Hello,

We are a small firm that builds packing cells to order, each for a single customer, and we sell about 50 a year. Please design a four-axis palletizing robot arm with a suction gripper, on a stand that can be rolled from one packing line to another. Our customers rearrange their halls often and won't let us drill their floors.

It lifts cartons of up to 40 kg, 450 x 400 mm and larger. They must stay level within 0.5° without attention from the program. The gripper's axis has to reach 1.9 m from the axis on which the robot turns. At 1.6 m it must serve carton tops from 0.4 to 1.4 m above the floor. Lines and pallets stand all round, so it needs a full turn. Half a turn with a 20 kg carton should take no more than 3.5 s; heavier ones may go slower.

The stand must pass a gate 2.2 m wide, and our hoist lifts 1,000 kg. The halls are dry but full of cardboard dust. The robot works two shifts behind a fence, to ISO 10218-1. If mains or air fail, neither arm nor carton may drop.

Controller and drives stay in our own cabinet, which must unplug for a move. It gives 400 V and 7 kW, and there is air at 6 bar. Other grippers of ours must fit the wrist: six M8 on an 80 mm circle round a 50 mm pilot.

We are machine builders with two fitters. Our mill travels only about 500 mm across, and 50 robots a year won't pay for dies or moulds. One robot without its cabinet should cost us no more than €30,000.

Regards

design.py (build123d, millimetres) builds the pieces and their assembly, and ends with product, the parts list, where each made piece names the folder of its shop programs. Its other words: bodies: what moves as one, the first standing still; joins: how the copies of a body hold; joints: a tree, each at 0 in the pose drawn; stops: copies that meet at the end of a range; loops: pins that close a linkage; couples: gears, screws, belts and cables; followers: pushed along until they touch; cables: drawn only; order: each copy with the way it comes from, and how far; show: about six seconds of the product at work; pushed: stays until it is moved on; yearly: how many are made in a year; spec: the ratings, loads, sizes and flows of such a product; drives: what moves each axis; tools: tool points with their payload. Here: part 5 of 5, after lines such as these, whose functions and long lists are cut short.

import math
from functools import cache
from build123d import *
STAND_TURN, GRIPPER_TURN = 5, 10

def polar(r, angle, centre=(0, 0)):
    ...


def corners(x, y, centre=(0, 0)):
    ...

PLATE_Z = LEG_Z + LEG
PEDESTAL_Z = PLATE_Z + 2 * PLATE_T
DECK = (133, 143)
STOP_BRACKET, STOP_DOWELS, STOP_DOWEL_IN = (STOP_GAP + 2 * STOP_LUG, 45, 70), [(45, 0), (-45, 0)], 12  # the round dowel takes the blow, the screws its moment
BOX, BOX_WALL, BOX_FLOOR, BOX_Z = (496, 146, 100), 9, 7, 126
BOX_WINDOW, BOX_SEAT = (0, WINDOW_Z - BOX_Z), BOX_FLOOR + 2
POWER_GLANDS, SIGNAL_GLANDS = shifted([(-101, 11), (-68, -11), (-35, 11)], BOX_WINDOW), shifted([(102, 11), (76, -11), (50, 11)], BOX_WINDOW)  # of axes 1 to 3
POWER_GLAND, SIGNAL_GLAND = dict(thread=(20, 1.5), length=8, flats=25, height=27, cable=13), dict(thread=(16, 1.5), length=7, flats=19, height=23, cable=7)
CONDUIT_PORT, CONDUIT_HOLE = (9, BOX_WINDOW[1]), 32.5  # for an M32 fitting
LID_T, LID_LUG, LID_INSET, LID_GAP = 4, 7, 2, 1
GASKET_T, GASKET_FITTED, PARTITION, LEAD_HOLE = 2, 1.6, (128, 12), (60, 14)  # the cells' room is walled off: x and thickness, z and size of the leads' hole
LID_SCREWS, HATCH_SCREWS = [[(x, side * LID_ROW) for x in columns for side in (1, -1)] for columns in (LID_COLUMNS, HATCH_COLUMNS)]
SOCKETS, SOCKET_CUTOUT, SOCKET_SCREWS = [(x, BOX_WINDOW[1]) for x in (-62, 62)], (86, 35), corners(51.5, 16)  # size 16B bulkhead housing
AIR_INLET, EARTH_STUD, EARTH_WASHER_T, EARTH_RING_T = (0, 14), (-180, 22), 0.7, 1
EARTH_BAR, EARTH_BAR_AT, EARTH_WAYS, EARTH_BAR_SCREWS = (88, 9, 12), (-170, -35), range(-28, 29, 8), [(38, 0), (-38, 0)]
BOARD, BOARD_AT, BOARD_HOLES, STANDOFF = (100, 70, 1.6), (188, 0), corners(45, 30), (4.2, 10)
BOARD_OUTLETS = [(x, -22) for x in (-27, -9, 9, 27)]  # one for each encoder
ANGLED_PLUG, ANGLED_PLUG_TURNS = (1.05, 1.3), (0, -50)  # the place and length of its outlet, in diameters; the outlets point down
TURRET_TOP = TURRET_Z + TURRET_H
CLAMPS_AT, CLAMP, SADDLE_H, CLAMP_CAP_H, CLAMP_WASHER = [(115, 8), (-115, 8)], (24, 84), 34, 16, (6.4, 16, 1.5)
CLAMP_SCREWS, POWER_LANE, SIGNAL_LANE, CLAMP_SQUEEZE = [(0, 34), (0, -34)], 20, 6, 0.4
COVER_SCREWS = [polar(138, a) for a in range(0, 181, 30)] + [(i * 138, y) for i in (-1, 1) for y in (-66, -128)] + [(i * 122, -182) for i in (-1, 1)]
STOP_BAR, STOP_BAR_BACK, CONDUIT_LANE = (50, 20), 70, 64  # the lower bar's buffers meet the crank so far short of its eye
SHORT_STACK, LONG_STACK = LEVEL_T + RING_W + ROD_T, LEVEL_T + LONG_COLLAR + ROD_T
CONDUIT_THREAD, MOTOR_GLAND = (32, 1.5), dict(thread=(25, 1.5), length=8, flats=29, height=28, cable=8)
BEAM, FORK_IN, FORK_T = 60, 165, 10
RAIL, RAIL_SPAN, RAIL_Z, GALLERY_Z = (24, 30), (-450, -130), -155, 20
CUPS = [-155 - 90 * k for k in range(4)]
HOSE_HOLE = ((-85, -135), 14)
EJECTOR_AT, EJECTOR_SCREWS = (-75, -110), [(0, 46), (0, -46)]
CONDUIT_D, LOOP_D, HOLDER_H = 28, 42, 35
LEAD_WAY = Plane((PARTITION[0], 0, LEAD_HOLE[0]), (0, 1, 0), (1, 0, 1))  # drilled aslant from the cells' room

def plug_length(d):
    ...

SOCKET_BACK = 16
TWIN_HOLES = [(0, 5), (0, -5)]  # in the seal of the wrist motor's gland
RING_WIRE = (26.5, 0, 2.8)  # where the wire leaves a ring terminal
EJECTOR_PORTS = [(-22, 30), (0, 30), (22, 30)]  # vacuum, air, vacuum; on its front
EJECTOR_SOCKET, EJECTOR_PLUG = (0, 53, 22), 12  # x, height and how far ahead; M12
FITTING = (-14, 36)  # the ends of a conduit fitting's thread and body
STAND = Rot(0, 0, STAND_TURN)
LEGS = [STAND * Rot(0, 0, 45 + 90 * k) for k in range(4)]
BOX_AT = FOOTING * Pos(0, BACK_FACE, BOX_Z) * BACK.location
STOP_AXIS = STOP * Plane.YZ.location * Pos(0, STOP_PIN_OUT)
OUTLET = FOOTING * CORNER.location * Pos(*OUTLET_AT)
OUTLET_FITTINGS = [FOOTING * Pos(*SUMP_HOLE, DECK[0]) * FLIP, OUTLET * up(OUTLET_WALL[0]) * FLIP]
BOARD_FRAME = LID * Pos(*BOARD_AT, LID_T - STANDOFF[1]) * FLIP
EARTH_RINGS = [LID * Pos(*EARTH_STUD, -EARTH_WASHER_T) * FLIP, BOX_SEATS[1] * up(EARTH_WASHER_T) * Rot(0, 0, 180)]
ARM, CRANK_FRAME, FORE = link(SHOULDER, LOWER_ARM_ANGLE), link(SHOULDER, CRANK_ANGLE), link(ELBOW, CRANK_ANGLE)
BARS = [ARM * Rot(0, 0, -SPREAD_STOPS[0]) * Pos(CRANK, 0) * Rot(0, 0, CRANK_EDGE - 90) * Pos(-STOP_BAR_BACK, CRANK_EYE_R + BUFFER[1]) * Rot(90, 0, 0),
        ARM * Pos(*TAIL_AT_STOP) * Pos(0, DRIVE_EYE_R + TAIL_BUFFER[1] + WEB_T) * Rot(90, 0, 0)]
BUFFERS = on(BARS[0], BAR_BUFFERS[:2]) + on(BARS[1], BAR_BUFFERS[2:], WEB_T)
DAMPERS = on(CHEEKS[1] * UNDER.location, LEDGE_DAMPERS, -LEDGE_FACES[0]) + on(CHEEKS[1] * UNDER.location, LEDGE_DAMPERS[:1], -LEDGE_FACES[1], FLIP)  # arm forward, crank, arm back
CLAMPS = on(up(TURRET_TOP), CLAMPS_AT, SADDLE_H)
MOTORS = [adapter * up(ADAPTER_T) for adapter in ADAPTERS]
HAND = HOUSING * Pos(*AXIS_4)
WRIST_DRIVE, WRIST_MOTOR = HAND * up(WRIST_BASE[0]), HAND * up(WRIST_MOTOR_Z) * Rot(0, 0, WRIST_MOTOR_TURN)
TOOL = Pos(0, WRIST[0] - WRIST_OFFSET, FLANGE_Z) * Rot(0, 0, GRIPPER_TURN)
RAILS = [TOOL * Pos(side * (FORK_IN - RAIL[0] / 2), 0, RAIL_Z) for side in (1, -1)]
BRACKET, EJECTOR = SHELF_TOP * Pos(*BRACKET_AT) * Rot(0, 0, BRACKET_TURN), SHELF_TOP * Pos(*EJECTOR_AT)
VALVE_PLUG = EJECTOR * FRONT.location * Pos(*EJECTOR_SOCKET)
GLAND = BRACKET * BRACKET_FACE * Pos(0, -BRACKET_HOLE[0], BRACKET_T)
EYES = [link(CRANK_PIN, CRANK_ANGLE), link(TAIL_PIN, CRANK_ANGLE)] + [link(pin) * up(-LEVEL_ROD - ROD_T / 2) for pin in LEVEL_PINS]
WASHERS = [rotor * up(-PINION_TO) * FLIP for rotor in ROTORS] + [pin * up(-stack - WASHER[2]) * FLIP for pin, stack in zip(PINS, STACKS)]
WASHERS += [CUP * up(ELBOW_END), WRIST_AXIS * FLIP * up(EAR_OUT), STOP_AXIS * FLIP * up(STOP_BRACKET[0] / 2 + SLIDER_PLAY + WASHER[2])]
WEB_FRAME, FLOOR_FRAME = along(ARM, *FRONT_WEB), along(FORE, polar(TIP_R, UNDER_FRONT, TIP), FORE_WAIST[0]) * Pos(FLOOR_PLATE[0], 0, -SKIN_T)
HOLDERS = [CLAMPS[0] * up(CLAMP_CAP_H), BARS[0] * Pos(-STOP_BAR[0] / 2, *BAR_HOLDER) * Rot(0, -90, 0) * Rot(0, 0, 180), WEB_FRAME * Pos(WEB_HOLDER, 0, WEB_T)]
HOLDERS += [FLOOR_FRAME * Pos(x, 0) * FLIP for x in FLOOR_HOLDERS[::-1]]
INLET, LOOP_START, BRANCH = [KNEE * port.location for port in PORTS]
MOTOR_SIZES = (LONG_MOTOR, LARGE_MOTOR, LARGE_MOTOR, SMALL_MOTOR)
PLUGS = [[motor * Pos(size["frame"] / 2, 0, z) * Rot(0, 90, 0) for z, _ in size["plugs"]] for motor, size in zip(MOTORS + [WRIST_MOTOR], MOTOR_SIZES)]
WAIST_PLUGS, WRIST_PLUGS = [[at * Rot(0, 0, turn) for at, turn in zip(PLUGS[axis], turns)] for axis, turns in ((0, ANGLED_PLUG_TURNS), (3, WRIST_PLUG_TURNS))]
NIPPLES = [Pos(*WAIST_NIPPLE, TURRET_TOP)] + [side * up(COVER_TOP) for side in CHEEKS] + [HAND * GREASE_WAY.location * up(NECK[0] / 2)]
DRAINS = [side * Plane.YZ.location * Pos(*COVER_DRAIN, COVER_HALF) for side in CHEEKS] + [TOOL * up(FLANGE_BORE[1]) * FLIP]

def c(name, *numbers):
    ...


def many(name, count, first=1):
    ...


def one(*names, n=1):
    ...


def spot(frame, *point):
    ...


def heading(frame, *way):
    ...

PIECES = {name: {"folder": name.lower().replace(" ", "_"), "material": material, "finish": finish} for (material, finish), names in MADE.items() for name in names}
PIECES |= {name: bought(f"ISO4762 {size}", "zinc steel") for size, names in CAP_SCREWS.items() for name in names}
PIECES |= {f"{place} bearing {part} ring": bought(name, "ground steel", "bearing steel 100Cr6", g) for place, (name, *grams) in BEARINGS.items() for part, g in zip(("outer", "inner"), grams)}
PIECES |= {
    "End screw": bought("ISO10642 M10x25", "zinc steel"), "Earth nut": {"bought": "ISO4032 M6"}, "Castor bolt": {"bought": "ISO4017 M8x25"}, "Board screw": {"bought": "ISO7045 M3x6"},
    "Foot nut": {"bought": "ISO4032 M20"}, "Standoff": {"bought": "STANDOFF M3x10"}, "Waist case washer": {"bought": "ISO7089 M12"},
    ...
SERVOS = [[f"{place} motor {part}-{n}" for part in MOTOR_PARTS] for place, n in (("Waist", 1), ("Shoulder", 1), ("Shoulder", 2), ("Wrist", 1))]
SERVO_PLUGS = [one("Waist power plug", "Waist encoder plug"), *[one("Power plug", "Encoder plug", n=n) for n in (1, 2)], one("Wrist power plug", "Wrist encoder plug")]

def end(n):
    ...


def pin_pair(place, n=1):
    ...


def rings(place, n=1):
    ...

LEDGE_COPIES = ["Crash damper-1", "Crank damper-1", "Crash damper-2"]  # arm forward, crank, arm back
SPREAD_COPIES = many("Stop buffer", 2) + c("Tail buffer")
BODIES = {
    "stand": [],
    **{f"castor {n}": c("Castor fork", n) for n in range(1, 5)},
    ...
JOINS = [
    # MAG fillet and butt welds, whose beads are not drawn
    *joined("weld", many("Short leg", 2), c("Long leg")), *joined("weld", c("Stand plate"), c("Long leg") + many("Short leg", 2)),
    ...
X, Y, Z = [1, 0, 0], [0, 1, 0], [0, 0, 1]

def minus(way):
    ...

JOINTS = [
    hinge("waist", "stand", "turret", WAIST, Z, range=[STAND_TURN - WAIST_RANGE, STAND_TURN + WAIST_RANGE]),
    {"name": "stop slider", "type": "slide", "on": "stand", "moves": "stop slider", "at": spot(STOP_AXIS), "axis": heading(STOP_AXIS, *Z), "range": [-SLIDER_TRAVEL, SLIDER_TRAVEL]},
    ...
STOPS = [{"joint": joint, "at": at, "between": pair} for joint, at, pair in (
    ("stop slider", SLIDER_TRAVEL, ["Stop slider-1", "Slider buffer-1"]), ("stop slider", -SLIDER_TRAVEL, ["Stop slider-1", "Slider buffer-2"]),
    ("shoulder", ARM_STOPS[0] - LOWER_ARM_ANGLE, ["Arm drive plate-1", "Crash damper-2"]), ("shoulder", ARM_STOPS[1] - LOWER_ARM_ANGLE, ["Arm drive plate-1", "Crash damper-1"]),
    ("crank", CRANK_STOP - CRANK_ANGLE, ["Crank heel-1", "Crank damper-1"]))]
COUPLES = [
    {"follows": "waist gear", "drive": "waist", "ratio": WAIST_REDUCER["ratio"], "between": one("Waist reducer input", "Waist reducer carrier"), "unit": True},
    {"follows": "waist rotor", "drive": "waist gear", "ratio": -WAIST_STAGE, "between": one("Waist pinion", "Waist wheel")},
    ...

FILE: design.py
# At the joints: the reducers' ratings, which the motors exceed at 80 % efficiency and the drives don't let them pass. With 40 kg in the gripper the
# closed linkage asks 1200 N m of the shoulder and 750 of the crank; reaching full speed in 0.5 s adds 210 and 160, and takes 1110 at the waist.
# The speeds and peaks of the three large axes are limits set in their drives, which keep an overrun within its damper's reach.
# At full stretch the crank reducer's own peak of 4000 N m would put 33 kN into the drive rod, under half of its bearings' static rating.
DRIVES = [
    {"joint": "waist", "by": one("Waist motor stator", "Waist motor rotor"), "rated": 1960, "peak": 1960, "speed": 65, "brake": True},
    {"joint": "shoulder", "by": one("Shoulder motor stator", "Shoulder motor rotor", n=2), "rated": 1600, "peak": 2000, "speed": 60, "brake": True},
    {"joint": "crank", "by": one("Shoulder motor stator", "Shoulder motor rotor"), "rated": 1600, "peak": 2000, "speed": 60, "brake": True},
    {"joint": "flange", "by": one("Wrist motor stator", "Wrist motor rotor"), "rated": 167, "peak": 412, "speed": 148, "brake": True},
]


def put(names, way=Z, travel=300):
    return {"put": names, "from": way, "travel": travel}


def group(name, steps, way=Z, travel=300):
    return [{"group": name, "steps": steps}, put([f"@{name}"], way, travel)]


def end_cap(n):
    return [put([name], heading(WASHERS[n - 1], *Z), 60) for name in end(n)]


def taper_pair(name, first, sleeve, shim):
    """The far bearing, then sleeve, shims and near bearing, and a seal in each end of the hub."""
    return [put(rings(name, first + 1), minus(X), 80), put([sleeve], X, 200), put([shim], X, 80), put(rings(name, first), X, 80),
            put(c(f"{name} seal", first), X, 80), put(c(f"{name} seal", first + 1), minus(X), 80)]


def rod_steps(name, eyes):
    return [{"put": [name]}] + [step for n in eyes for step in (put(rings("Rod", 2 * n), minus(X), 40), put(c("Spacer ring", n), X, 40), put(rings("Rod", 2 * n - 1), X, 40))]


def fork_steps(pin, screws, bush_, travel):
    """The pin from the near side, and its bush from the far side."""
    return [put(c(pin), X, travel), put(screws, X, 40), put(c(bush_), minus(X), 120)]


def motor_steps(n, pinion_copy, way):
    plugs = [put([plug], heading(MOTORS[n - 1], *X), 60) for plug in SERVO_PLUGS[n - 1]]
    return [*group(f"motor flange {n}", [{"put": c("Motor flange", n)}, put(c("Motor O-ring", 2 * n - 1), minus(way), 20), put(c("Motor O-ring", 2 * n), way, 20)], way, 400),
            put(many("Motor flange screw", 4, 4 * n - 3), way, 400),
            *group(f"motor {n}", [{"put": SERVOS[n - 1]}, put([pinion_copy], minus(way), 80), *end_cap(n)], way, 400),
            put(many("Motor screw", 4, 4 * n - 3), way, 400), *plugs]


def reducer_steps(n, name, way, *on_the_spacer):
    """The spacer is pinned and screwed to its reducer on the bench, so that its link finds a spigot and a pin that stand fast."""
    return [*group(f"reducer {n}", [
        {"put": one("Shoulder reducer case", "Shoulder reducer carrier", "Shoulder reducer input", "Shoulder reducer O-ring", n=n)},
        *group(f"spacer {n}", [{"put": c(f"{name} spacer")}, put(c("Spacer diamond pin", 2 * n - 1), way, 30), put(c("Spacer diamond pin", 2 * n), minus(way), 30), *on_the_spacer], minus(way), 40),
        put(many("Spacer screw", 2, 2 * n - 1), minus(way), 120)], way, 250), put(many("Shoulder case screw", 12, 12 * n - 11), way, 100)]


def shoulder_steps(n, name, way):
    return [put(many(f"{name} screw", 9), way, 250),
            *group(f"wheel {n}", [{"put": c("Shoulder wheel", n)}, put(rings("Shoulder gear", n), way, 30)], way, 60), put(many("Wheel screw", 6, 6 * n + 1), way, 60),
            *group(f"gear cover {n}", [{"put": c("Gear cover", n)}, put(c("Cover O-ring", n), minus(way), 20), put(c("Drain plug", n), heading(DRAINS[n - 1], *Z), 70)], way, 100),
            put(many("Cover screw", len(COVER_SCREWS), len(COVER_SCREWS) * (n - 1) + 1), way, 100), put(c("Grease nipple", n + 1), way, 30),
            *motor_steps(n + 1, f"Shoulder pinion-{n}", way)]


OUTWARD, REAR, ACROSS = [heading(leg_, *X) for leg_ in LEGS], heading(STAND, *Y), heading(TOOL, *X)
ORDER = [
    {"put": c("Long leg")}, put(c("Short leg", 1), OUTWARD[1], 100), put(c("Short leg", 2), OUTWARD[3], 100), put(c("Stand plate"), Z, 60), put(many("Foot pad", 4), minus(Z), 50),
    *[put(c(name, n), way, 300) for name in ("Tip pad", "Leg cap") for n, way in enumerate(OUTWARD, 1)],
    *[step for n in range(1, 9) for step in group(f"foot {n}", [{"put": one("Levelling foot", "Foot sole", n=n)}, put(c("Foot nut", n), Z, 100)], minus(Z), 100)],
    *[put(one("Castor plate", "Castor fork", "Castor wheel", n=n), minus(Z), 150) for n in range(1, 5)], put(many("Castor bolt", 16), minus(Z), 35),
    put(pin_pair("Pedestal") + many("Sole shim", 8), Z, 60), put(c("Sole plate"), Z, 80),
    *group("pedestal", [{"put": c("Pedestal")}, put(c("Outlet fitting"), minus(Z), 150), {"put": c("Outlet fitting", 2), "path": [[20 * v for v in heading(OUTLET_FITTINGS[1], *Z)], [0, 0, -150]]},
                        put(c("Outlet plug"), heading(OUTLET, *Z), 30)], Z, 60),
    put(many("Pedestal screw", 8)), put(one("Sleeve seal", "Carrier O-ring"), Z, 120),

    *group("stop bracket", [{"put": c("Stop bracket")}, put(pin_pair("Stop"), minus(REAR), 30)], REAR, 80), put(many("Stop bracket screw", 2), REAR, 100),
    put(c("Stop slider") + many("Slider buffer", 2), REAR, 80), put(c("Stop pin"), heading(STOP_AXIS, *Z), STOP_BRACKET[0] + 30), *end_cap(12),
    *group("terminal box", [{"put": c("Terminal box")}, put(c("Box conduit fitting"), minus(REAR), 30), put(c("Conduit nut", 2) + many("Power gland", 3) + many("Signal gland", 3), REAR, 120)], REAR, 100),
    put(c("Earth washer", 2), REAR, 120), put(c("Earth ring", 2), REAR, 120), put(many("Box screw", 4), REAR, 150), put(c("Box gasket"), REAR, 30),
    *group("connector plate", [
        {"put": c("Connector plate")}, put(one("Power socket", "Signal socket"), REAR, 40), put(many("Socket screw", 8), REAR, 50), put(one("Air inlet", "Earth screw"), REAR, 60),
        *[put([copy], minus(REAR), 40) for copy in one("Earth washer", "Earth ring", "Earth bar")], put(one("Air inlet nut", "Earth nut") + many("Earth bar screw", 2), minus(REAR), 40)], REAR, 80),
    *group("battery hatch", [{"put": c("Battery hatch")}, put(many("Standoff", 4), REAR, 20), put(c("Battery board"), minus(REAR), 30), put(many("Board screw", 4), minus(REAR), 30)], REAR, 80),
    put(many("Connector plate screw", len(LID_SCREWS)) + many("Hatch screw", len(HATCH_SCREWS)), REAR, 60),
    *group("waist reducer", [{"put": one("Waist reducer case", "Waist reducer carrier", "Waist reducer input", "Waist reducer O-ring")}, put(c("Waist ring"), Z, 80),
                             put(many("Waist case washer", 12), minus(Z), 80), put(many("Waist case screw", 12), minus(Z), 120), put(pin_pair("Turret") + c("Turret O-ring"), Z, 60)], Z, 150),
    put(many("Waist carrier screw", 9), Z, 200), *group("waist wheel", [{"put": c("Waist wheel")}, put(rings("Waist gear"), Z, 30)], Z, 60), put(many("Wheel screw", 6), Z, 60),
    put(c("Turret base"), Z, 100), put(many("Turret screw", 10), Z, 120), put(c("Sleeve O-ring"), Z, 20),
    *group("cable sleeve", [{"put": c("Cable sleeve")}, put(c("Sleeve liner"), Z, 220)], Z, 220), put(many("Sleeve screw", 4), Z, 50),
    put(pin_pair("Cheek") + pin_pair("Cheek", 2) + one("Crank buffer", "Grease nipple"), Z, 60), put(c("Name plate"), minus(Y), 30), put(many("Name plate screw", 2), minus(Y), 30),
    put(c("Arm cheek"), Z, 100), put(c("Cheek screw", 5, 6), Z, 420), {"put": c("Cheek screw", 7, 8), "path": [[0, 0, 50], [0, 450, 0]]},
    *reducer_steps(2, "Arm", minus(X)),
    *group("lower arm", [
        {"put": c("Arm drive plate")}, put(one("Front web", "Rear web"), X, 50), put(c("Web lip") + many("Stop bar", 2), X, 200), put(c("Arm bearing plate"), X, 50),
        put(c("Conduit holder", 3), heading(WEB_FRAME, *X), 800), put(c("Holder screw", 2), heading(WEB_FRAME, 0, 0, -1), 40)], X, 400),
    *shoulder_steps(2, "Arm", minus(X)),
    put(c("Crank cheek"), Z, 100), put(many("Cheek screw", 4), Z, 420),
    *reducer_steps(1, "Crank", X, put(rings("Arm"), minus(X), 40), put(c("Crank collar"), minus(X), 30)),
    {"group": "crank", "steps": [{"put": c("Crank barrel")}, put(c("Crank disc"), X, 50), put(c("Crank heel"), minus(X), 30), put(many("Crank plate", 2), heading(CRANK_FRAME, *X), 80)]},
    {"put": ["@crank"], "path": [[-10, 0, 0], [0, 20, 90], [0, 78, 90], [0, 5, 90], [0, 500, 0]]},  # between the ledge and the lower stop bar
    *shoulder_steps(1, "Crank", X),
    *[{"put": [copy], "path": [[20 * v for v in heading(at, *Z)], [0, 400, 0]]} for copy, at in zip(LEDGE_COPIES, DAMPERS)],
    *[{"put": [copy], "path": [[30 * v for v in heading(at, *Z)], [0, 500, 100]]} for copy, at in zip(SPREAD_COPIES, BUFFERS)],
    {"put": c("Conduit holder", 2), "path": [[40 * v for v in heading(HOLDERS[1], *Z)], [0, 500, 0]]}, put(c("Bar holder screw"), heading(BARS[0], *X), 200),
    *[{"put": c("Cable saddle", n), "path": [[0, 0, 20], [0, 400, 0]]} for n in (1, 2)],
    {"group": "cable clamp", "steps": [{"put": c("Cable clamp")}, put(c("Conduit holder"), Z, 30), put(c("Holder screw"), minus(Z), 30)]},
    put(["@cable clamp"], Y, 400), put(c("Cable clamp", 2), Y, 400), *[{"put": many(f"Cable clamp {name}", 4), "path": [[0, 0, 120], [0, 400, 0]]} for name in ("washer", "screw")],
    *motor_steps(1, "Waist pinion-1", Z),
    *group("forearm", [
        {"put": c("Forearm far side")}, put(one("Forearm top", "Forearm floor"), X, 50), put(c("Forearm side"), X, 50), put(one("Elbow hub", "Wrist hub"), X, 200),
        put(c("Conduit holder", 4, 5), heading(FLOOR_FRAME, 0, 0, -1), 220), put(c("Holder screw", 3, 4), heading(FLOOR_FRAME, *Z), 40),
        *taper_pair("Elbow", 1, "Elbow sleeve-1", "Elbow shim-1"), *taper_pair("Pivot", 3, "Wrist sleeve-1", "Pivot shim-2")], Z, 400),
    *fork_steps("Elbow shaft", many("Elbow cap screw", 6) + c("Elbow cap plug"), "Elbow bush", 320),
    *group("drive rod", [{"put": c("Drive rod")}, *[put(rings("Drive", n), X, 50) for n in (1, 2)], put(c("Snap ring", 1, 3), X, 20), put(c("Snap ring", 2, 4), minus(X), 20)],
           heading(ARM, -0.25, -1, 0), 400),
    *fork_steps("Crank pin", many("Pin cap screw", 4), "Crank bush", 110), *end_cap(4), *fork_steps("Tail pin", many("Pin cap screw", 4, 5), "Tail bush", 170), *end_cap(5),
    *group("elbow plate", [{"put": c("Bearing cup")}, put(c("Elbow plate"), X, 50), put(many("Cup screw", 6), minus(X), 80), *taper_pair("Pivot", 1, "Cup sleeve-1", "Pivot shim-1"),
                           put(c("Pivot collar", 1), X, 40), put(c("Pivot collar", 2), minus(X), 40), put(c("Short pin", 1), X, 90), put(c("Short collar"), minus(X), 60)], minus(X), 120),
    *end_cap(10),
    *group("wrist", [
        {"put": c("Wrist housing")},
        {"group": "junction", "steps": [{"put": c("Conduit junction")}, put(many("Junction insert", 2), minus(X), 20), put(c("Wrist motor gland"), heading(BRANCH, *Z), 30),
                                        put(c("Wrist conduit fitting"), heading(INLET, *Z), 30), put(c("Loop fitting"), heading(LOOP_START, *Z), 30)]},
        {"put": ["@junction"], "path": [[10, 0, 0], [0, -150, 0]]}, put(many("Junction screw", 2), minus(X), 50),
        *group("wrist drive", [{"put": c("Wrist motor flange")}, put(c("Wrist motor O-ring"), Z, 20), put(SERVOS[3], Z, 60), put(many("Wrist motor screw", 4), Z, 150),
                               put(c("Grease nipple", 4), heading(NIPPLES[3], *Z), 40),
                               put(one("Wrist reducer case", "Wrist reducer carrier", "Wrist reducer input", "Wrist reducer O-ring"), minus(Z), 100),
                               put(one("Draw bolt", "Flange diamond pin"), minus(Z), 120)], minus(Z), 260),
        put(many("Wrist case screw", 12), minus(Z), 80),
        *group("tool flange", [{"put": c("Tool flange")}, put(c("Tool flange O-ring"), Z, 20), put(c("Tool diamond pin") + c("Drain plug", 3), minus(Z), 40)], minus(Z), 30),
        put(many("Tool flange screw", 8), minus(Z), 50),
        put(SERVO_PLUGS[3], heading(WRIST_MOTOR, *X), 20)], minus(Y), 300),
    *fork_steps("Wrist shaft", many("Wrist cap screw", 6), "Wrist bush", 250), *end_cap(11),
    put(c("Long collar"), X, 60),
    {"group": "rear rod", "steps": rod_steps("Upright rod-1", (1, 2))}, put(["@rear rod"], minus(X), 100) | {"turn": {"at": spot(EYES[3]), "axis": X, "angle": 15}}, *end_cap(7),
    {"put": c("Long pin"), "path": [[LONG_STACK, 0, 0], [0, 0, -60], [0, 400, 0]]}, *end_cap(6),
    *group("front rod", [*rod_steps("Front rod-1", (3, 4)), put(one("Short pin", "Long pin", n=2), minus(X), 110), put(one("Long collar", "Short collar", n=2), X, 80)], minus(X), 100),
    *end_cap(8), *end_cap(9),
    put(c("Tool plate"), minus(Z), 40), put(many("Tool plate screw", 6), minus(Z), 50),
    *group("gripper", [
        {"put": c("Gripper beam")}, put(c("Fork plate", 1), ACROSS, 40), put(many("Fork hub screw", 8) + c("Hose grommet"), ACROSS, 40), put(c("Gripper shelf"), minus(ACROSS), 60),
        put(c("Fork plate", 2), minus(ACROSS), 40), put(many("Fork hub screw", 8, 9), minus(ACROSS), 40), put(many("Cup rail", 2), minus(Z), 60),
        put(many("Fork screw", 4), ACROSS, 40), put(many("Fork screw", 4, 5), minus(ACROSS), 40),
        put(many("Rail plug", 2), heading(TOOL, 0, -1, 0), 60), put(many("Rail fitting", 2), heading(TOOL, *Y), 200),
        *[put(one("Cup fitting", "Flow valve", "Suction cup", n=n), minus(Z), 30) for n in range(1, 9)],
        put(one("Ejector", "Conduit bracket"), Z, 120), put(many("Ejector screw", 2) + many("Bracket screw", 2), Z, 120), put(c("Ejector plug"), heading(VALVE_PLUG, *Z), 30),
        put(c("Conduit fitting"), heading(GLAND, *Z), 200), put(c("Conduit nut"), heading(GLAND, 0, 0, -1), 30)], minus(Z), 150),
    put(many("Beam screw", 4), minus(Z), 180),
]


def by(body, frame, point, way):
    return [body, spot(frame, *point), heading(frame, *way)]


def cable(d, *points, finish="black rubber"):
    return {"d": d, "finish": finish, "through": list(points)}


WORLD, IN, AHEAD = Pos(), minus(Z), minus(Y)
LOOP_TOP, SOCKET_Z = 46, BOX[2] + GASKET_FITTED + LID_T - SOCKET_BACK  # in the terminal box
COIL_CENTRE, COIL_R, POWER_COILS, SIGNAL_COILS = (0, -5), 175, (225, 211, 197), (140, 148, 156)  # the radii of conduit and cables under the deck
SLEEVE_LANE = (18, 0)  # the conduit's
WRIST_POWER_END, EARTH_Z = (-25, BOX_WINDOW[1] + 10), BOX[2] + GASKET_FITTED - EARTH_BAR[2] / 2
POWER_ENDS = [(0.9 * x, BOX_WINDOW[1]) for x, _ in POWER_GLANDS] + [WRIST_POWER_END]  # behind the power socket


def in_box(*ways):
    return [by("stand", BOX_AT, *way) for way in ways]


def beside(points, across, over):
    """The same way, so far to its left and above it."""
    lefts = [Vector(Z).cross(Vector(way)).normalized() for _, _, way in points]
    return [by(body, WORLD, Vector(at) + across * left + over * Vector(way).normalized().cross(left), way) for (body, at, way), left in zip(points, lefts)]


def service_loop(d, start, port, top, reach, z):
    """From the lid in a flat loop out to x = reach, and back down into a port: the lid comes 200 away for wiring and for the glands' nuts."""
    (x, y, back), r = start, 3.2 * d
    aside = (LOOP_TOP - 2 * r - port[1]) / 50
    return in_box((start, IN), ((x - r / 2, min(y + r, LOOP_TOP - 8), back - r), (-0.9, 1, (z + r - back) / 100)), ((reach, LOOP_TOP, z), minus(X)),
                  ((reach - r, LOOP_TOP - r, z), minus(Y)), ((reach, LOOP_TOP - 2 * r, z), X), ((port[0] - r, port[1] + aside * r / 2, top + r), (1, -aside, 0)), ((*port, top), IN))


def through_waist(port, radius, height, lane):
    """From a port in the box's floor through the pedestal's window, in a loose turn on the legs, and up a lane of the sleeve.
    From gland to clamp 1.5 to 1.8 m are free to take the half turn of axis 1 each way."""
    out = radius - COIL_R
    turn = [by("stand", STAND, (*polar(radius, a, COIL_CENTRE), PLATE_Z + height + rise), (*polar(1, a - 90), -rise / 100)) for a, rise in ((25, 35), (-30, 0), (-90, 0), (-150, 0))]
    return [by("stand", BOX_AT, (*port, -FITTING[1]), IN), *turn, by("stand", STAND, (-150 - 0.8 * out, 35 + 0.6 * out, PLATE_Z + height + 5), (0.7, 0.7, 0.1)),
            by("stand", WORLD, (lane[0] - 55, lane[1] + 45 + out / 2, PLATE_Z + height + 45), (0.8, -0.45, 0.6)),
            by("stand", WORLD, (*lane, PEDESTAL_Z + DECK[0]), Z), by("turret", WORLD, (*lane, TURRET_TOP), Z)]


def into_plug(axis, k):
    d = MOTOR_SIZES[axis]["plugs"][k][1]
    if axis in (0, 3):
        return by("wrist" if axis else "turret", (WRIST_PLUGS if axis else WAIST_PLUGS)[k], (ANGLED_PLUG[1] * d, 0, ANGLED_PLUG[0] * d), minus(X))
    return by("turret", PLUGS[axis][k], (0, 0, plug_length(d)), IN)


def motor_cable(axis, k, lane, *ways):
    size, port, radius, groove_at = ((POWER_GLAND, POWER_GLANDS[axis], POWER_COILS[axis], POWER_LANE), (SIGNAL_GLAND, SIGNAL_GLANDS[axis], SIGNAL_COILS[axis], SIGNAL_LANE))[k]
    d, side = size["cable"], -1 if axis == 2 else 1
    reach, z = ((-190, (62, 48, 76)[axis]), (-45, 14 + 8 * axis))[k]
    loop = service_loop(d, (0.9 * port[0], BOX_WINDOW[1], SOCKET_Z), port, BOX_SEAT + size["height"], reach, z)
    clamped = [by("turret", CLAMPS[side < 0], (side * x, math.copysign(groove_at, lane[1]), 0), (side, 0, 0)) for x in (-CLAMP[0] / 2, CLAMP[0] / 2)]
    return cable(d, *loop, *in_box(((*port, 0), IN)), *through_waist(port, radius, d / 2, lane), by("turret", WORLD, (lane[0] + side * 42, lane[1], TURRET_TOP + 42), (side, 0, 0)),
                 *clamped, *[by("turret", WORLD, *way) for way in ways], into_plug(axis, k))


def up_the_arm(across=0, over=0):
    """In a bight beside the crank, clear of the drive rod's plane; up the lower arm, in a bight behind the elbow, and down the forearm."""
    held = [by(body, at, (0, side * across, HOLDER_H + side * over), X)
            for body, at, side in zip(("turret", "lower arm", "lower arm", "forearm", "forearm"), HOLDERS, (1, -1, 1, 1, 1))]
    bight = [by("turret", WORLD, (x - over * up_, 8 + across, z + over * out), (out, 0, up_)) for x, z, out, up_ in ((240, 775, 1, 0), (325, 860, 0, 1), (240, 945, -1, 0))]
    return [*through_waist((CONDUIT_PORT[0] - across, CONDUIT_PORT[1] + over), COIL_R + across, CONDUIT_D / 2 + over, (SLEEVE_LANE[0] - over, SLEEVE_LANE[1] + across)), held[0], *bight,
            by("turret", WORLD, (110, 8 + across, 945 - over), (-1, -0.3, 0)), by("lower arm", ARM, (140, -125 - over, CONDUIT_LANE + across), (0.7, 0.7, -0.1)), *held[1:3],
            by("lower arm", ARM, (670, -20 - over, across + 15), (1, -0.9, 0.1)), by("lower arm", ARM, (820, -145 - over, across + 30), (1, -0.15, 0)),
            by("forearm", FORE, (60, 115 + over, across + 25), (-1, 0.5, 0)), by("forearm", FORE, (-180, 85 + over, across + 15), (-1, -0.4, 0)), *held[3:]]


def in_the_conduit(d, start, z, across, over):
    return [*service_loop(d, start, (CONDUIT_PORT[0] - across, CONDUIT_PORT[1] + over), 32, -100, z), *up_the_arm(across, over)]


def battery_lead(k):
    """With slack for the hatch, through the partition to the signal socket."""
    x, y = BOARD_OUTLETS[k]
    return cable(3, by("stand", BOARD_FRAME, (x, y, BOARD[2]), Z), *in_box(((215 - x / 3, -30, 25), (0.5, 1, 0)), ((195 - x / 3, 40, 35), (-1, 0, 0.5)), ((160, 15 - x / 3, 80), (-1, -0.6, 0))),
                 *[by("stand", BOX_AT * LEAD_WAY.location, (*corners(2, 2)[k], z), IN) for z in (14, -14)],
                 *in_box(((95 + 2 * k, -10, 48), (-0.6, -0.5, 0.7)), ((80 + 5 * k, BOX_WINDOW[1] + 8, SOCKET_Z), Z)), finish="red plastic")


def round_the_motor(across=0, over=0):
    """Under the wrist pivot and once round the motor of axis 4, into the junction: 940 hang free from the last holder, and the crank's last degree asks 870."""
    turn = [by("wrist", HAND, *way) for way in (((-27, 173, -63), (-0.4, -0.9, 0)), ((-57, 40, -47), AHEAD), ((-40, -67, -50), (0.6, -0.8, 0)), ((41, -85, -51), (0.85, 0.5, 0.05)),
                                                ((76, -10, -43), (-0.2, 1, 0.15)), ((36, 68, -27), (-0.75, 0.6, 0.25)), ((-26, 75, -7), (-0.8, -0.5, 0.25)))]
    return beside([by("forearm", HAND, (14, 272, 17), (0, -0.45, -0.9)), *turn, by("wrist", INLET, (0, 0, FITTING[1]), IN)], across, over)


def to_wrist_motor(k, across, over, *way):
    """Out of the junction through its gland, which grips it, and into its angled plug."""
    return [*round_the_motor(across, over), *beside([by("wrist", INLET, (0, 0, 0), IN)], across, over),
            *[by("wrist", BRANCH, (*TWIN_HOLES[k], z), Z) for z in (-MOTOR_GLAND["length"], MOTOR_GLAND["height"])], by("wrist", HAND, *way), into_plug(3, k)]


def over_the_loop(across=0, over=0):
    """1020 long between its fittings: it keeps three diameters' radius through the flange's whole turn."""
    return beside([by("wrist", LOOP_START, (0, 0, FITTING[1]), Z), by("wrist", HAND, (85, -113, 214), (0.9, -0.1, 0.43)),
                   *on_gripper(((269, -146, 396), (0.93, 0.2, -0.34)), ((370, -91, 275), (0.13, 0.36, -0.93)), ((278, -15, 105), (-0.82, 0.26, -0.51))),
                   by("gripper", GLAND, (0, 0, FITTING[1]), IN)], across, over)


def to_gripper(across, over):
    """From the conduit through the junction and the loop, and out of the gripper's fitting."""
    return [*round_the_motor(-5, over), *beside([by("wrist", INLET, (0, 0, 0), IN)], -5, over), *beside([by("wrist", LOOP_START, (0, 0, 0), Z)], across, over),
            *over_the_loop(across, over), *beside([by("gripper", GLAND, (0, 0, FITTING[0]), IN)], across, over)]


def on_gripper(*ways):
    return [by("gripper", TOOL, *way) for way in ways]


def ejector_port(k, way):
    return by("gripper", EJECTOR, (EJECTOR_PORTS[k][0], -52 if k != 1 else -40, EJECTOR_PORTS[k][1]), way)


def earth_ring(k, way):
    return by("stand", EARTH_RINGS[k], RING_WIRE, way)


def earth_way(k, way=AHEAD):
    return in_box(((EARTH_BAR_AT[0] + EARTH_WAYS[k], EARTH_BAR_AT[1], EARTH_Z), way))[0]


def earth_core(axis, d):
    """From the end of a motor's power cable along the lid, into a way of its own in the earth bar."""
    (x, y), k, lane, r = POWER_ENDS[axis], 6 - axis, 5 * axis - 4, 12
    way_x, z = EARTH_BAR_AT[0] + EARTH_WAYS[k], SOCKET_Z - 4
    return cable(d, *in_box(((x, y + 4, z), Y), ((x - r - 2 * axis, lane, z), minus(X)), ((way_x + r, lane, EARTH_Z), minus(X)), ((way_x, lane - r, EARTH_Z), AHEAD)), earth_way(k), finish="green plastic")


def vacuum_hose(k, side):
    return cable(8, ejector_port(k, AHEAD), *on_gripper(((EJECTOR_AT[0] + 30 * side, -235, -110), (0, 0.1, -1)), ((side * 85, -120, -142), Y), ((side * 119, -70, -142), (side, 0, 0))),
                 by("gripper", RAILS[side < 0], (0, RAIL_SPAN[1] + 18, GALLERY_Z), AHEAD))


# Supply, all from the control cabinet through the two keyed sockets of the terminal box:
#   400 V 3-phase, 7 kVA, behind a 16 A breaker, feeds four servo drives. Stop buttons and the cell's guard, which an arm with open links needs,
#   work a two-channel relay: the drives ramp down in 0.5 s, and then it cuts their torque and the brakes' 24 V (stop category 1).
#   24 V from the cabinet's supply, fused at 5 A: three brakes of 1.2 A, one of 0.3 A, the ejector's two valves and vacuum switch 0.2 A.
#   If the mains fail the drives ramp down on what the motors feed back, and a 24 V buffer holds the brakes open until the arm stands.
#   5 V 0.15 A from each drive to its encoder; 3.6 V from the battery board, fused at 0.1 A a cell, while the cabinet is off.
#   Air at 6 bar through the bulkhead fitting; a pressure switch on the cabinet's air unit stops the robot under 5 bar.
# Axis 1: drive 1 (14 A, held to 10.4 A peak), brake relay 1; power cable 4G2.5 + 2 x 1, d 13; encoder cable 3 x 2 x 0.25, d 7.
# Axes 2 and 3: drives 2 and 3 (9 A, held to 11 A peak), brake relays 2 and 3; the same cables.
# Axis 4: drive 4 (1.6 A, held to 3.6 A peak), brake relay 4; power cable 4G0.75 + 2 x 0.34, d 8, and encoder cable, d 7, in the conduit.
# Cables and conduit are of robot grade, in polyurethane, for 180 degrees of twist a metre each way; axis 1 asks 125 at most.
# Gripper: output 1 to the suction valve, output 2 to the blow-off valve, input 1 from the vacuum switch; cable 5 x 0.34, d 6, and air tube, d 8, in conduit and loop.
#   The suction valve is open without current, the non-return valve shuts the vacuum in if the air fails, and an uncovered cup's flow valve closes.
#   To let go, output 1 stops the jet and output 2 blows off for 0.2 s. The arm lifts only when the switch reports -0.6 bar, at which a cup holds 170 N.
#   Load chart, with friction 0.5 and the carton's centre 200 under the cups; the controller holds the gripper's path to it:
#     40 kg, eight cups, 1.5 m/s and 3 m/s2: 630 N of 1360, and 90 N on an end cup. If a drive fails and the waist's brake falls in, 11 m/s2: 1270 N, and 195 on an end cup, more than it holds.
#     20 kg, eight cups, the axes' full speed: under 600 N. On six cups, three quarters of these weights.
# Earth: the power socket's PE contact to the earth bar, and from a way each to the lid's stud, to box and pedestal, and in each power cable to its motor's case.
CABLES = [
    motor_cable(0, 0, (5, 24), ((205, 28, 726), X), ((270, 92, 765), (0, 1, 0.5))),
    motor_cable(0, 1, (18.5, 21), ((235, 14, 724), X), ((272, 45, 775), (0, 0.5, 1)), ((255, 80, 890), (0.05, 0.5, 1))),
    motor_cable(1, 0, (5, -24), ((240, -12, 728), X), ((385, 35, 750), (1, 0.1, 0.1))),
    motor_cable(1, 1, (18.5, -21), ((300, 5, 715), X), ((470, 15, 750), (1, -0.3, 0.3))),
    motor_cable(2, 0, (-22, -8), ((-370, 35, 720), (-1, 0.1, 0))),
    motor_cable(2, 1, (-24, 10), ((-300, 40, 705), (-1, 0, -0.1)), ((-470, 20, 725), (-1, -0.3, 0.5))),
    cable(CONDUIT_D, *up_the_arm(), *round_the_motor()),
    cable(LOOP_D, *over_the_loop()),
    cable(8, *in_the_conduit(8, (*WRIST_POWER_END, SOCKET_Z), 48, 5, -5), *to_wrist_motor(0, 5, -5, (35, -53, 13), (0.7, 0.4, 0.6))),
    cable(7, *in_the_conduit(7, (27, BOX_WINDOW[1] + 6, SOCKET_Z), 40, 5, 5), *to_wrist_motor(1, 5, 5, (42, -64, 24), (0.55, 0.35, 0.8))),
    cable(6, *in_the_conduit(6, (27, BOX_WINDOW[1] - 6, SOCKET_Z), 32, -5, -5), *to_gripper(5, -5),
          *on_gripper(((140, -172, -46), X), ((200, -140, -68), (0.3, 1, -0.6)), ((206, -90, -108), (0, 0.4, -1)), *[((x, *HOSE_HOLE[0]), minus(X)) for x in (FORK_IN + FORK_T + 5, FORK_IN - 5)]),
          *on_gripper(((130, -82, -121), minus(X)), ((40, -90, -121), minus(X)), ((-15, -170, -125), AHEAD), ((-16, -215, -90), (-0.25, -0.25, 0.9)), ((-55, -196, -46), (-0.7, 0.7, 0.2))),
          by("gripper", VALVE_PLUG, (0, 0, plug_length(EJECTOR_PLUG)), IN)),
    cable(8, *in_the_conduit(8, (*AIR_INLET, SOCKET_Z - 4), 56, -5, 5), *to_gripper(-5, 5),
          *on_gripper(((40, -128, -40), (-1, 0.4, 0)), ((-90, -55, -34), minus(X)), ((-168, -125, -34), AHEAD), ((-120, -210, -58), X)), ejector_port(1, Y)),
    vacuum_hose(2, 1), vacuum_hose(0, -1),
    *[battery_lead(k) for k in range(len(BOARD_OUTLETS))],
    cable(4, *in_box(((SOCKETS[0][0] - SOCKET_CUTOUT[0] / 2, -16, EARTH_Z), minus(X)), ((-129, -13, EARTH_Z), minus(X)), ((-142, -26, EARTH_Z), AHEAD)), earth_way(7), finish="green plastic"),
    *[earth_core(axis, d) for axis, d in enumerate((3.5, 3.5, 3.5, 2.5))],
    cable(4, earth_ring(0, X), *in_box(((-220, 8, EARTH_Z), AHEAD), ((-198, -30, EARTH_Z), AHEAD)), earth_way(0), finish="green plastic"),
    cable(4, earth_way(1, Y), *in_box(((-190, -28, EARTH_Z), Y), ((-186, -10, 78), (0.4, 0, -1)), ((-160, -18, 58), (1, -0.1, -0.3)), ((-130, 5, 50), Y), ((-170, 30, 40), minus(X)), ((-210, 0, 34), minus(Y)),
                                      ((-175, -30, 28), X), ((-150, 20, 28), Y), ((-205, 25, 16), (-0.5, -1, 0))), earth_ring(1, minus(X)), finish="green plastic"),
    cable(8, by("stand", OUTLET_FITTINGS[0], (0, 0, 18), Z), by("stand", OUTLET, (4, -34, 100), Z), by("stand", OUTLET_FITTINGS[1], (0, 0, 18), IN), finish="white plastic"),  # the waist's spent grease
]

product = {
    "name": "Four-axis palletizing robot on a cross stand",
    "yearly": 50,
    "pieces": PIECES,
    "bodies": BODIES,
    "joins": JOINS,
    "joints": JOINTS,
    "loops": [{"between": pair, "at": spot(eye), "axis": X} for pair, eye in ((["drive rod", "forearm"], EYES[1]), (["rear rod", "elbow plate"], EYES[3]), (["front rod", "wrist"], EYES[5]))],
    "stops": STOPS,
    "followers": [{"joint": "stop slider", "between": one("Stop slider", "Waist ring"), "pushed": True}],
    "couples": COUPLES,
    "drives": DRIVES,
    "tools": [{"on": "Tool flange-1", "at": spot(TOOL), "payload_kg": 40}],
    "cables": CABLES,
    "order": ORDER,
    "show": [{"move": {"shoulder": 38, "crank": 18, "flange": -GRIPPER_TURN}, "seconds": 1.2}, {"move": {"shoulder": 0, "crank": -42}, "seconds": 1.6},
             {"move": {"waist": 176, "flange": -100}, "seconds": 3.3}, {"move": {"waist": 180, "shoulder": 45, "crank": 22}, "seconds": 1.6},
             {"move": {"waist": 0, "shoulder": 0, "crank": 0, "flange": 0}, "seconds": 3.3}],
    "spec": {
        "grams": 760000,
        "volts": 400, "watts": 7000,
        "mates": [["Tool flange-1", "PCD 80"]],
        "loads": [{"on": "Tool flange-1", "newtons": 400}],
        "flows": [{"of": "air", "bar": -0.8, "in": spot(rail, 0, y, -12), "out": spot(rail, 0, RAIL_SPAN[1] + 2, GALLERY_Z), "bore": 4} for rail in RAILS for y in CUPS],
    },
}
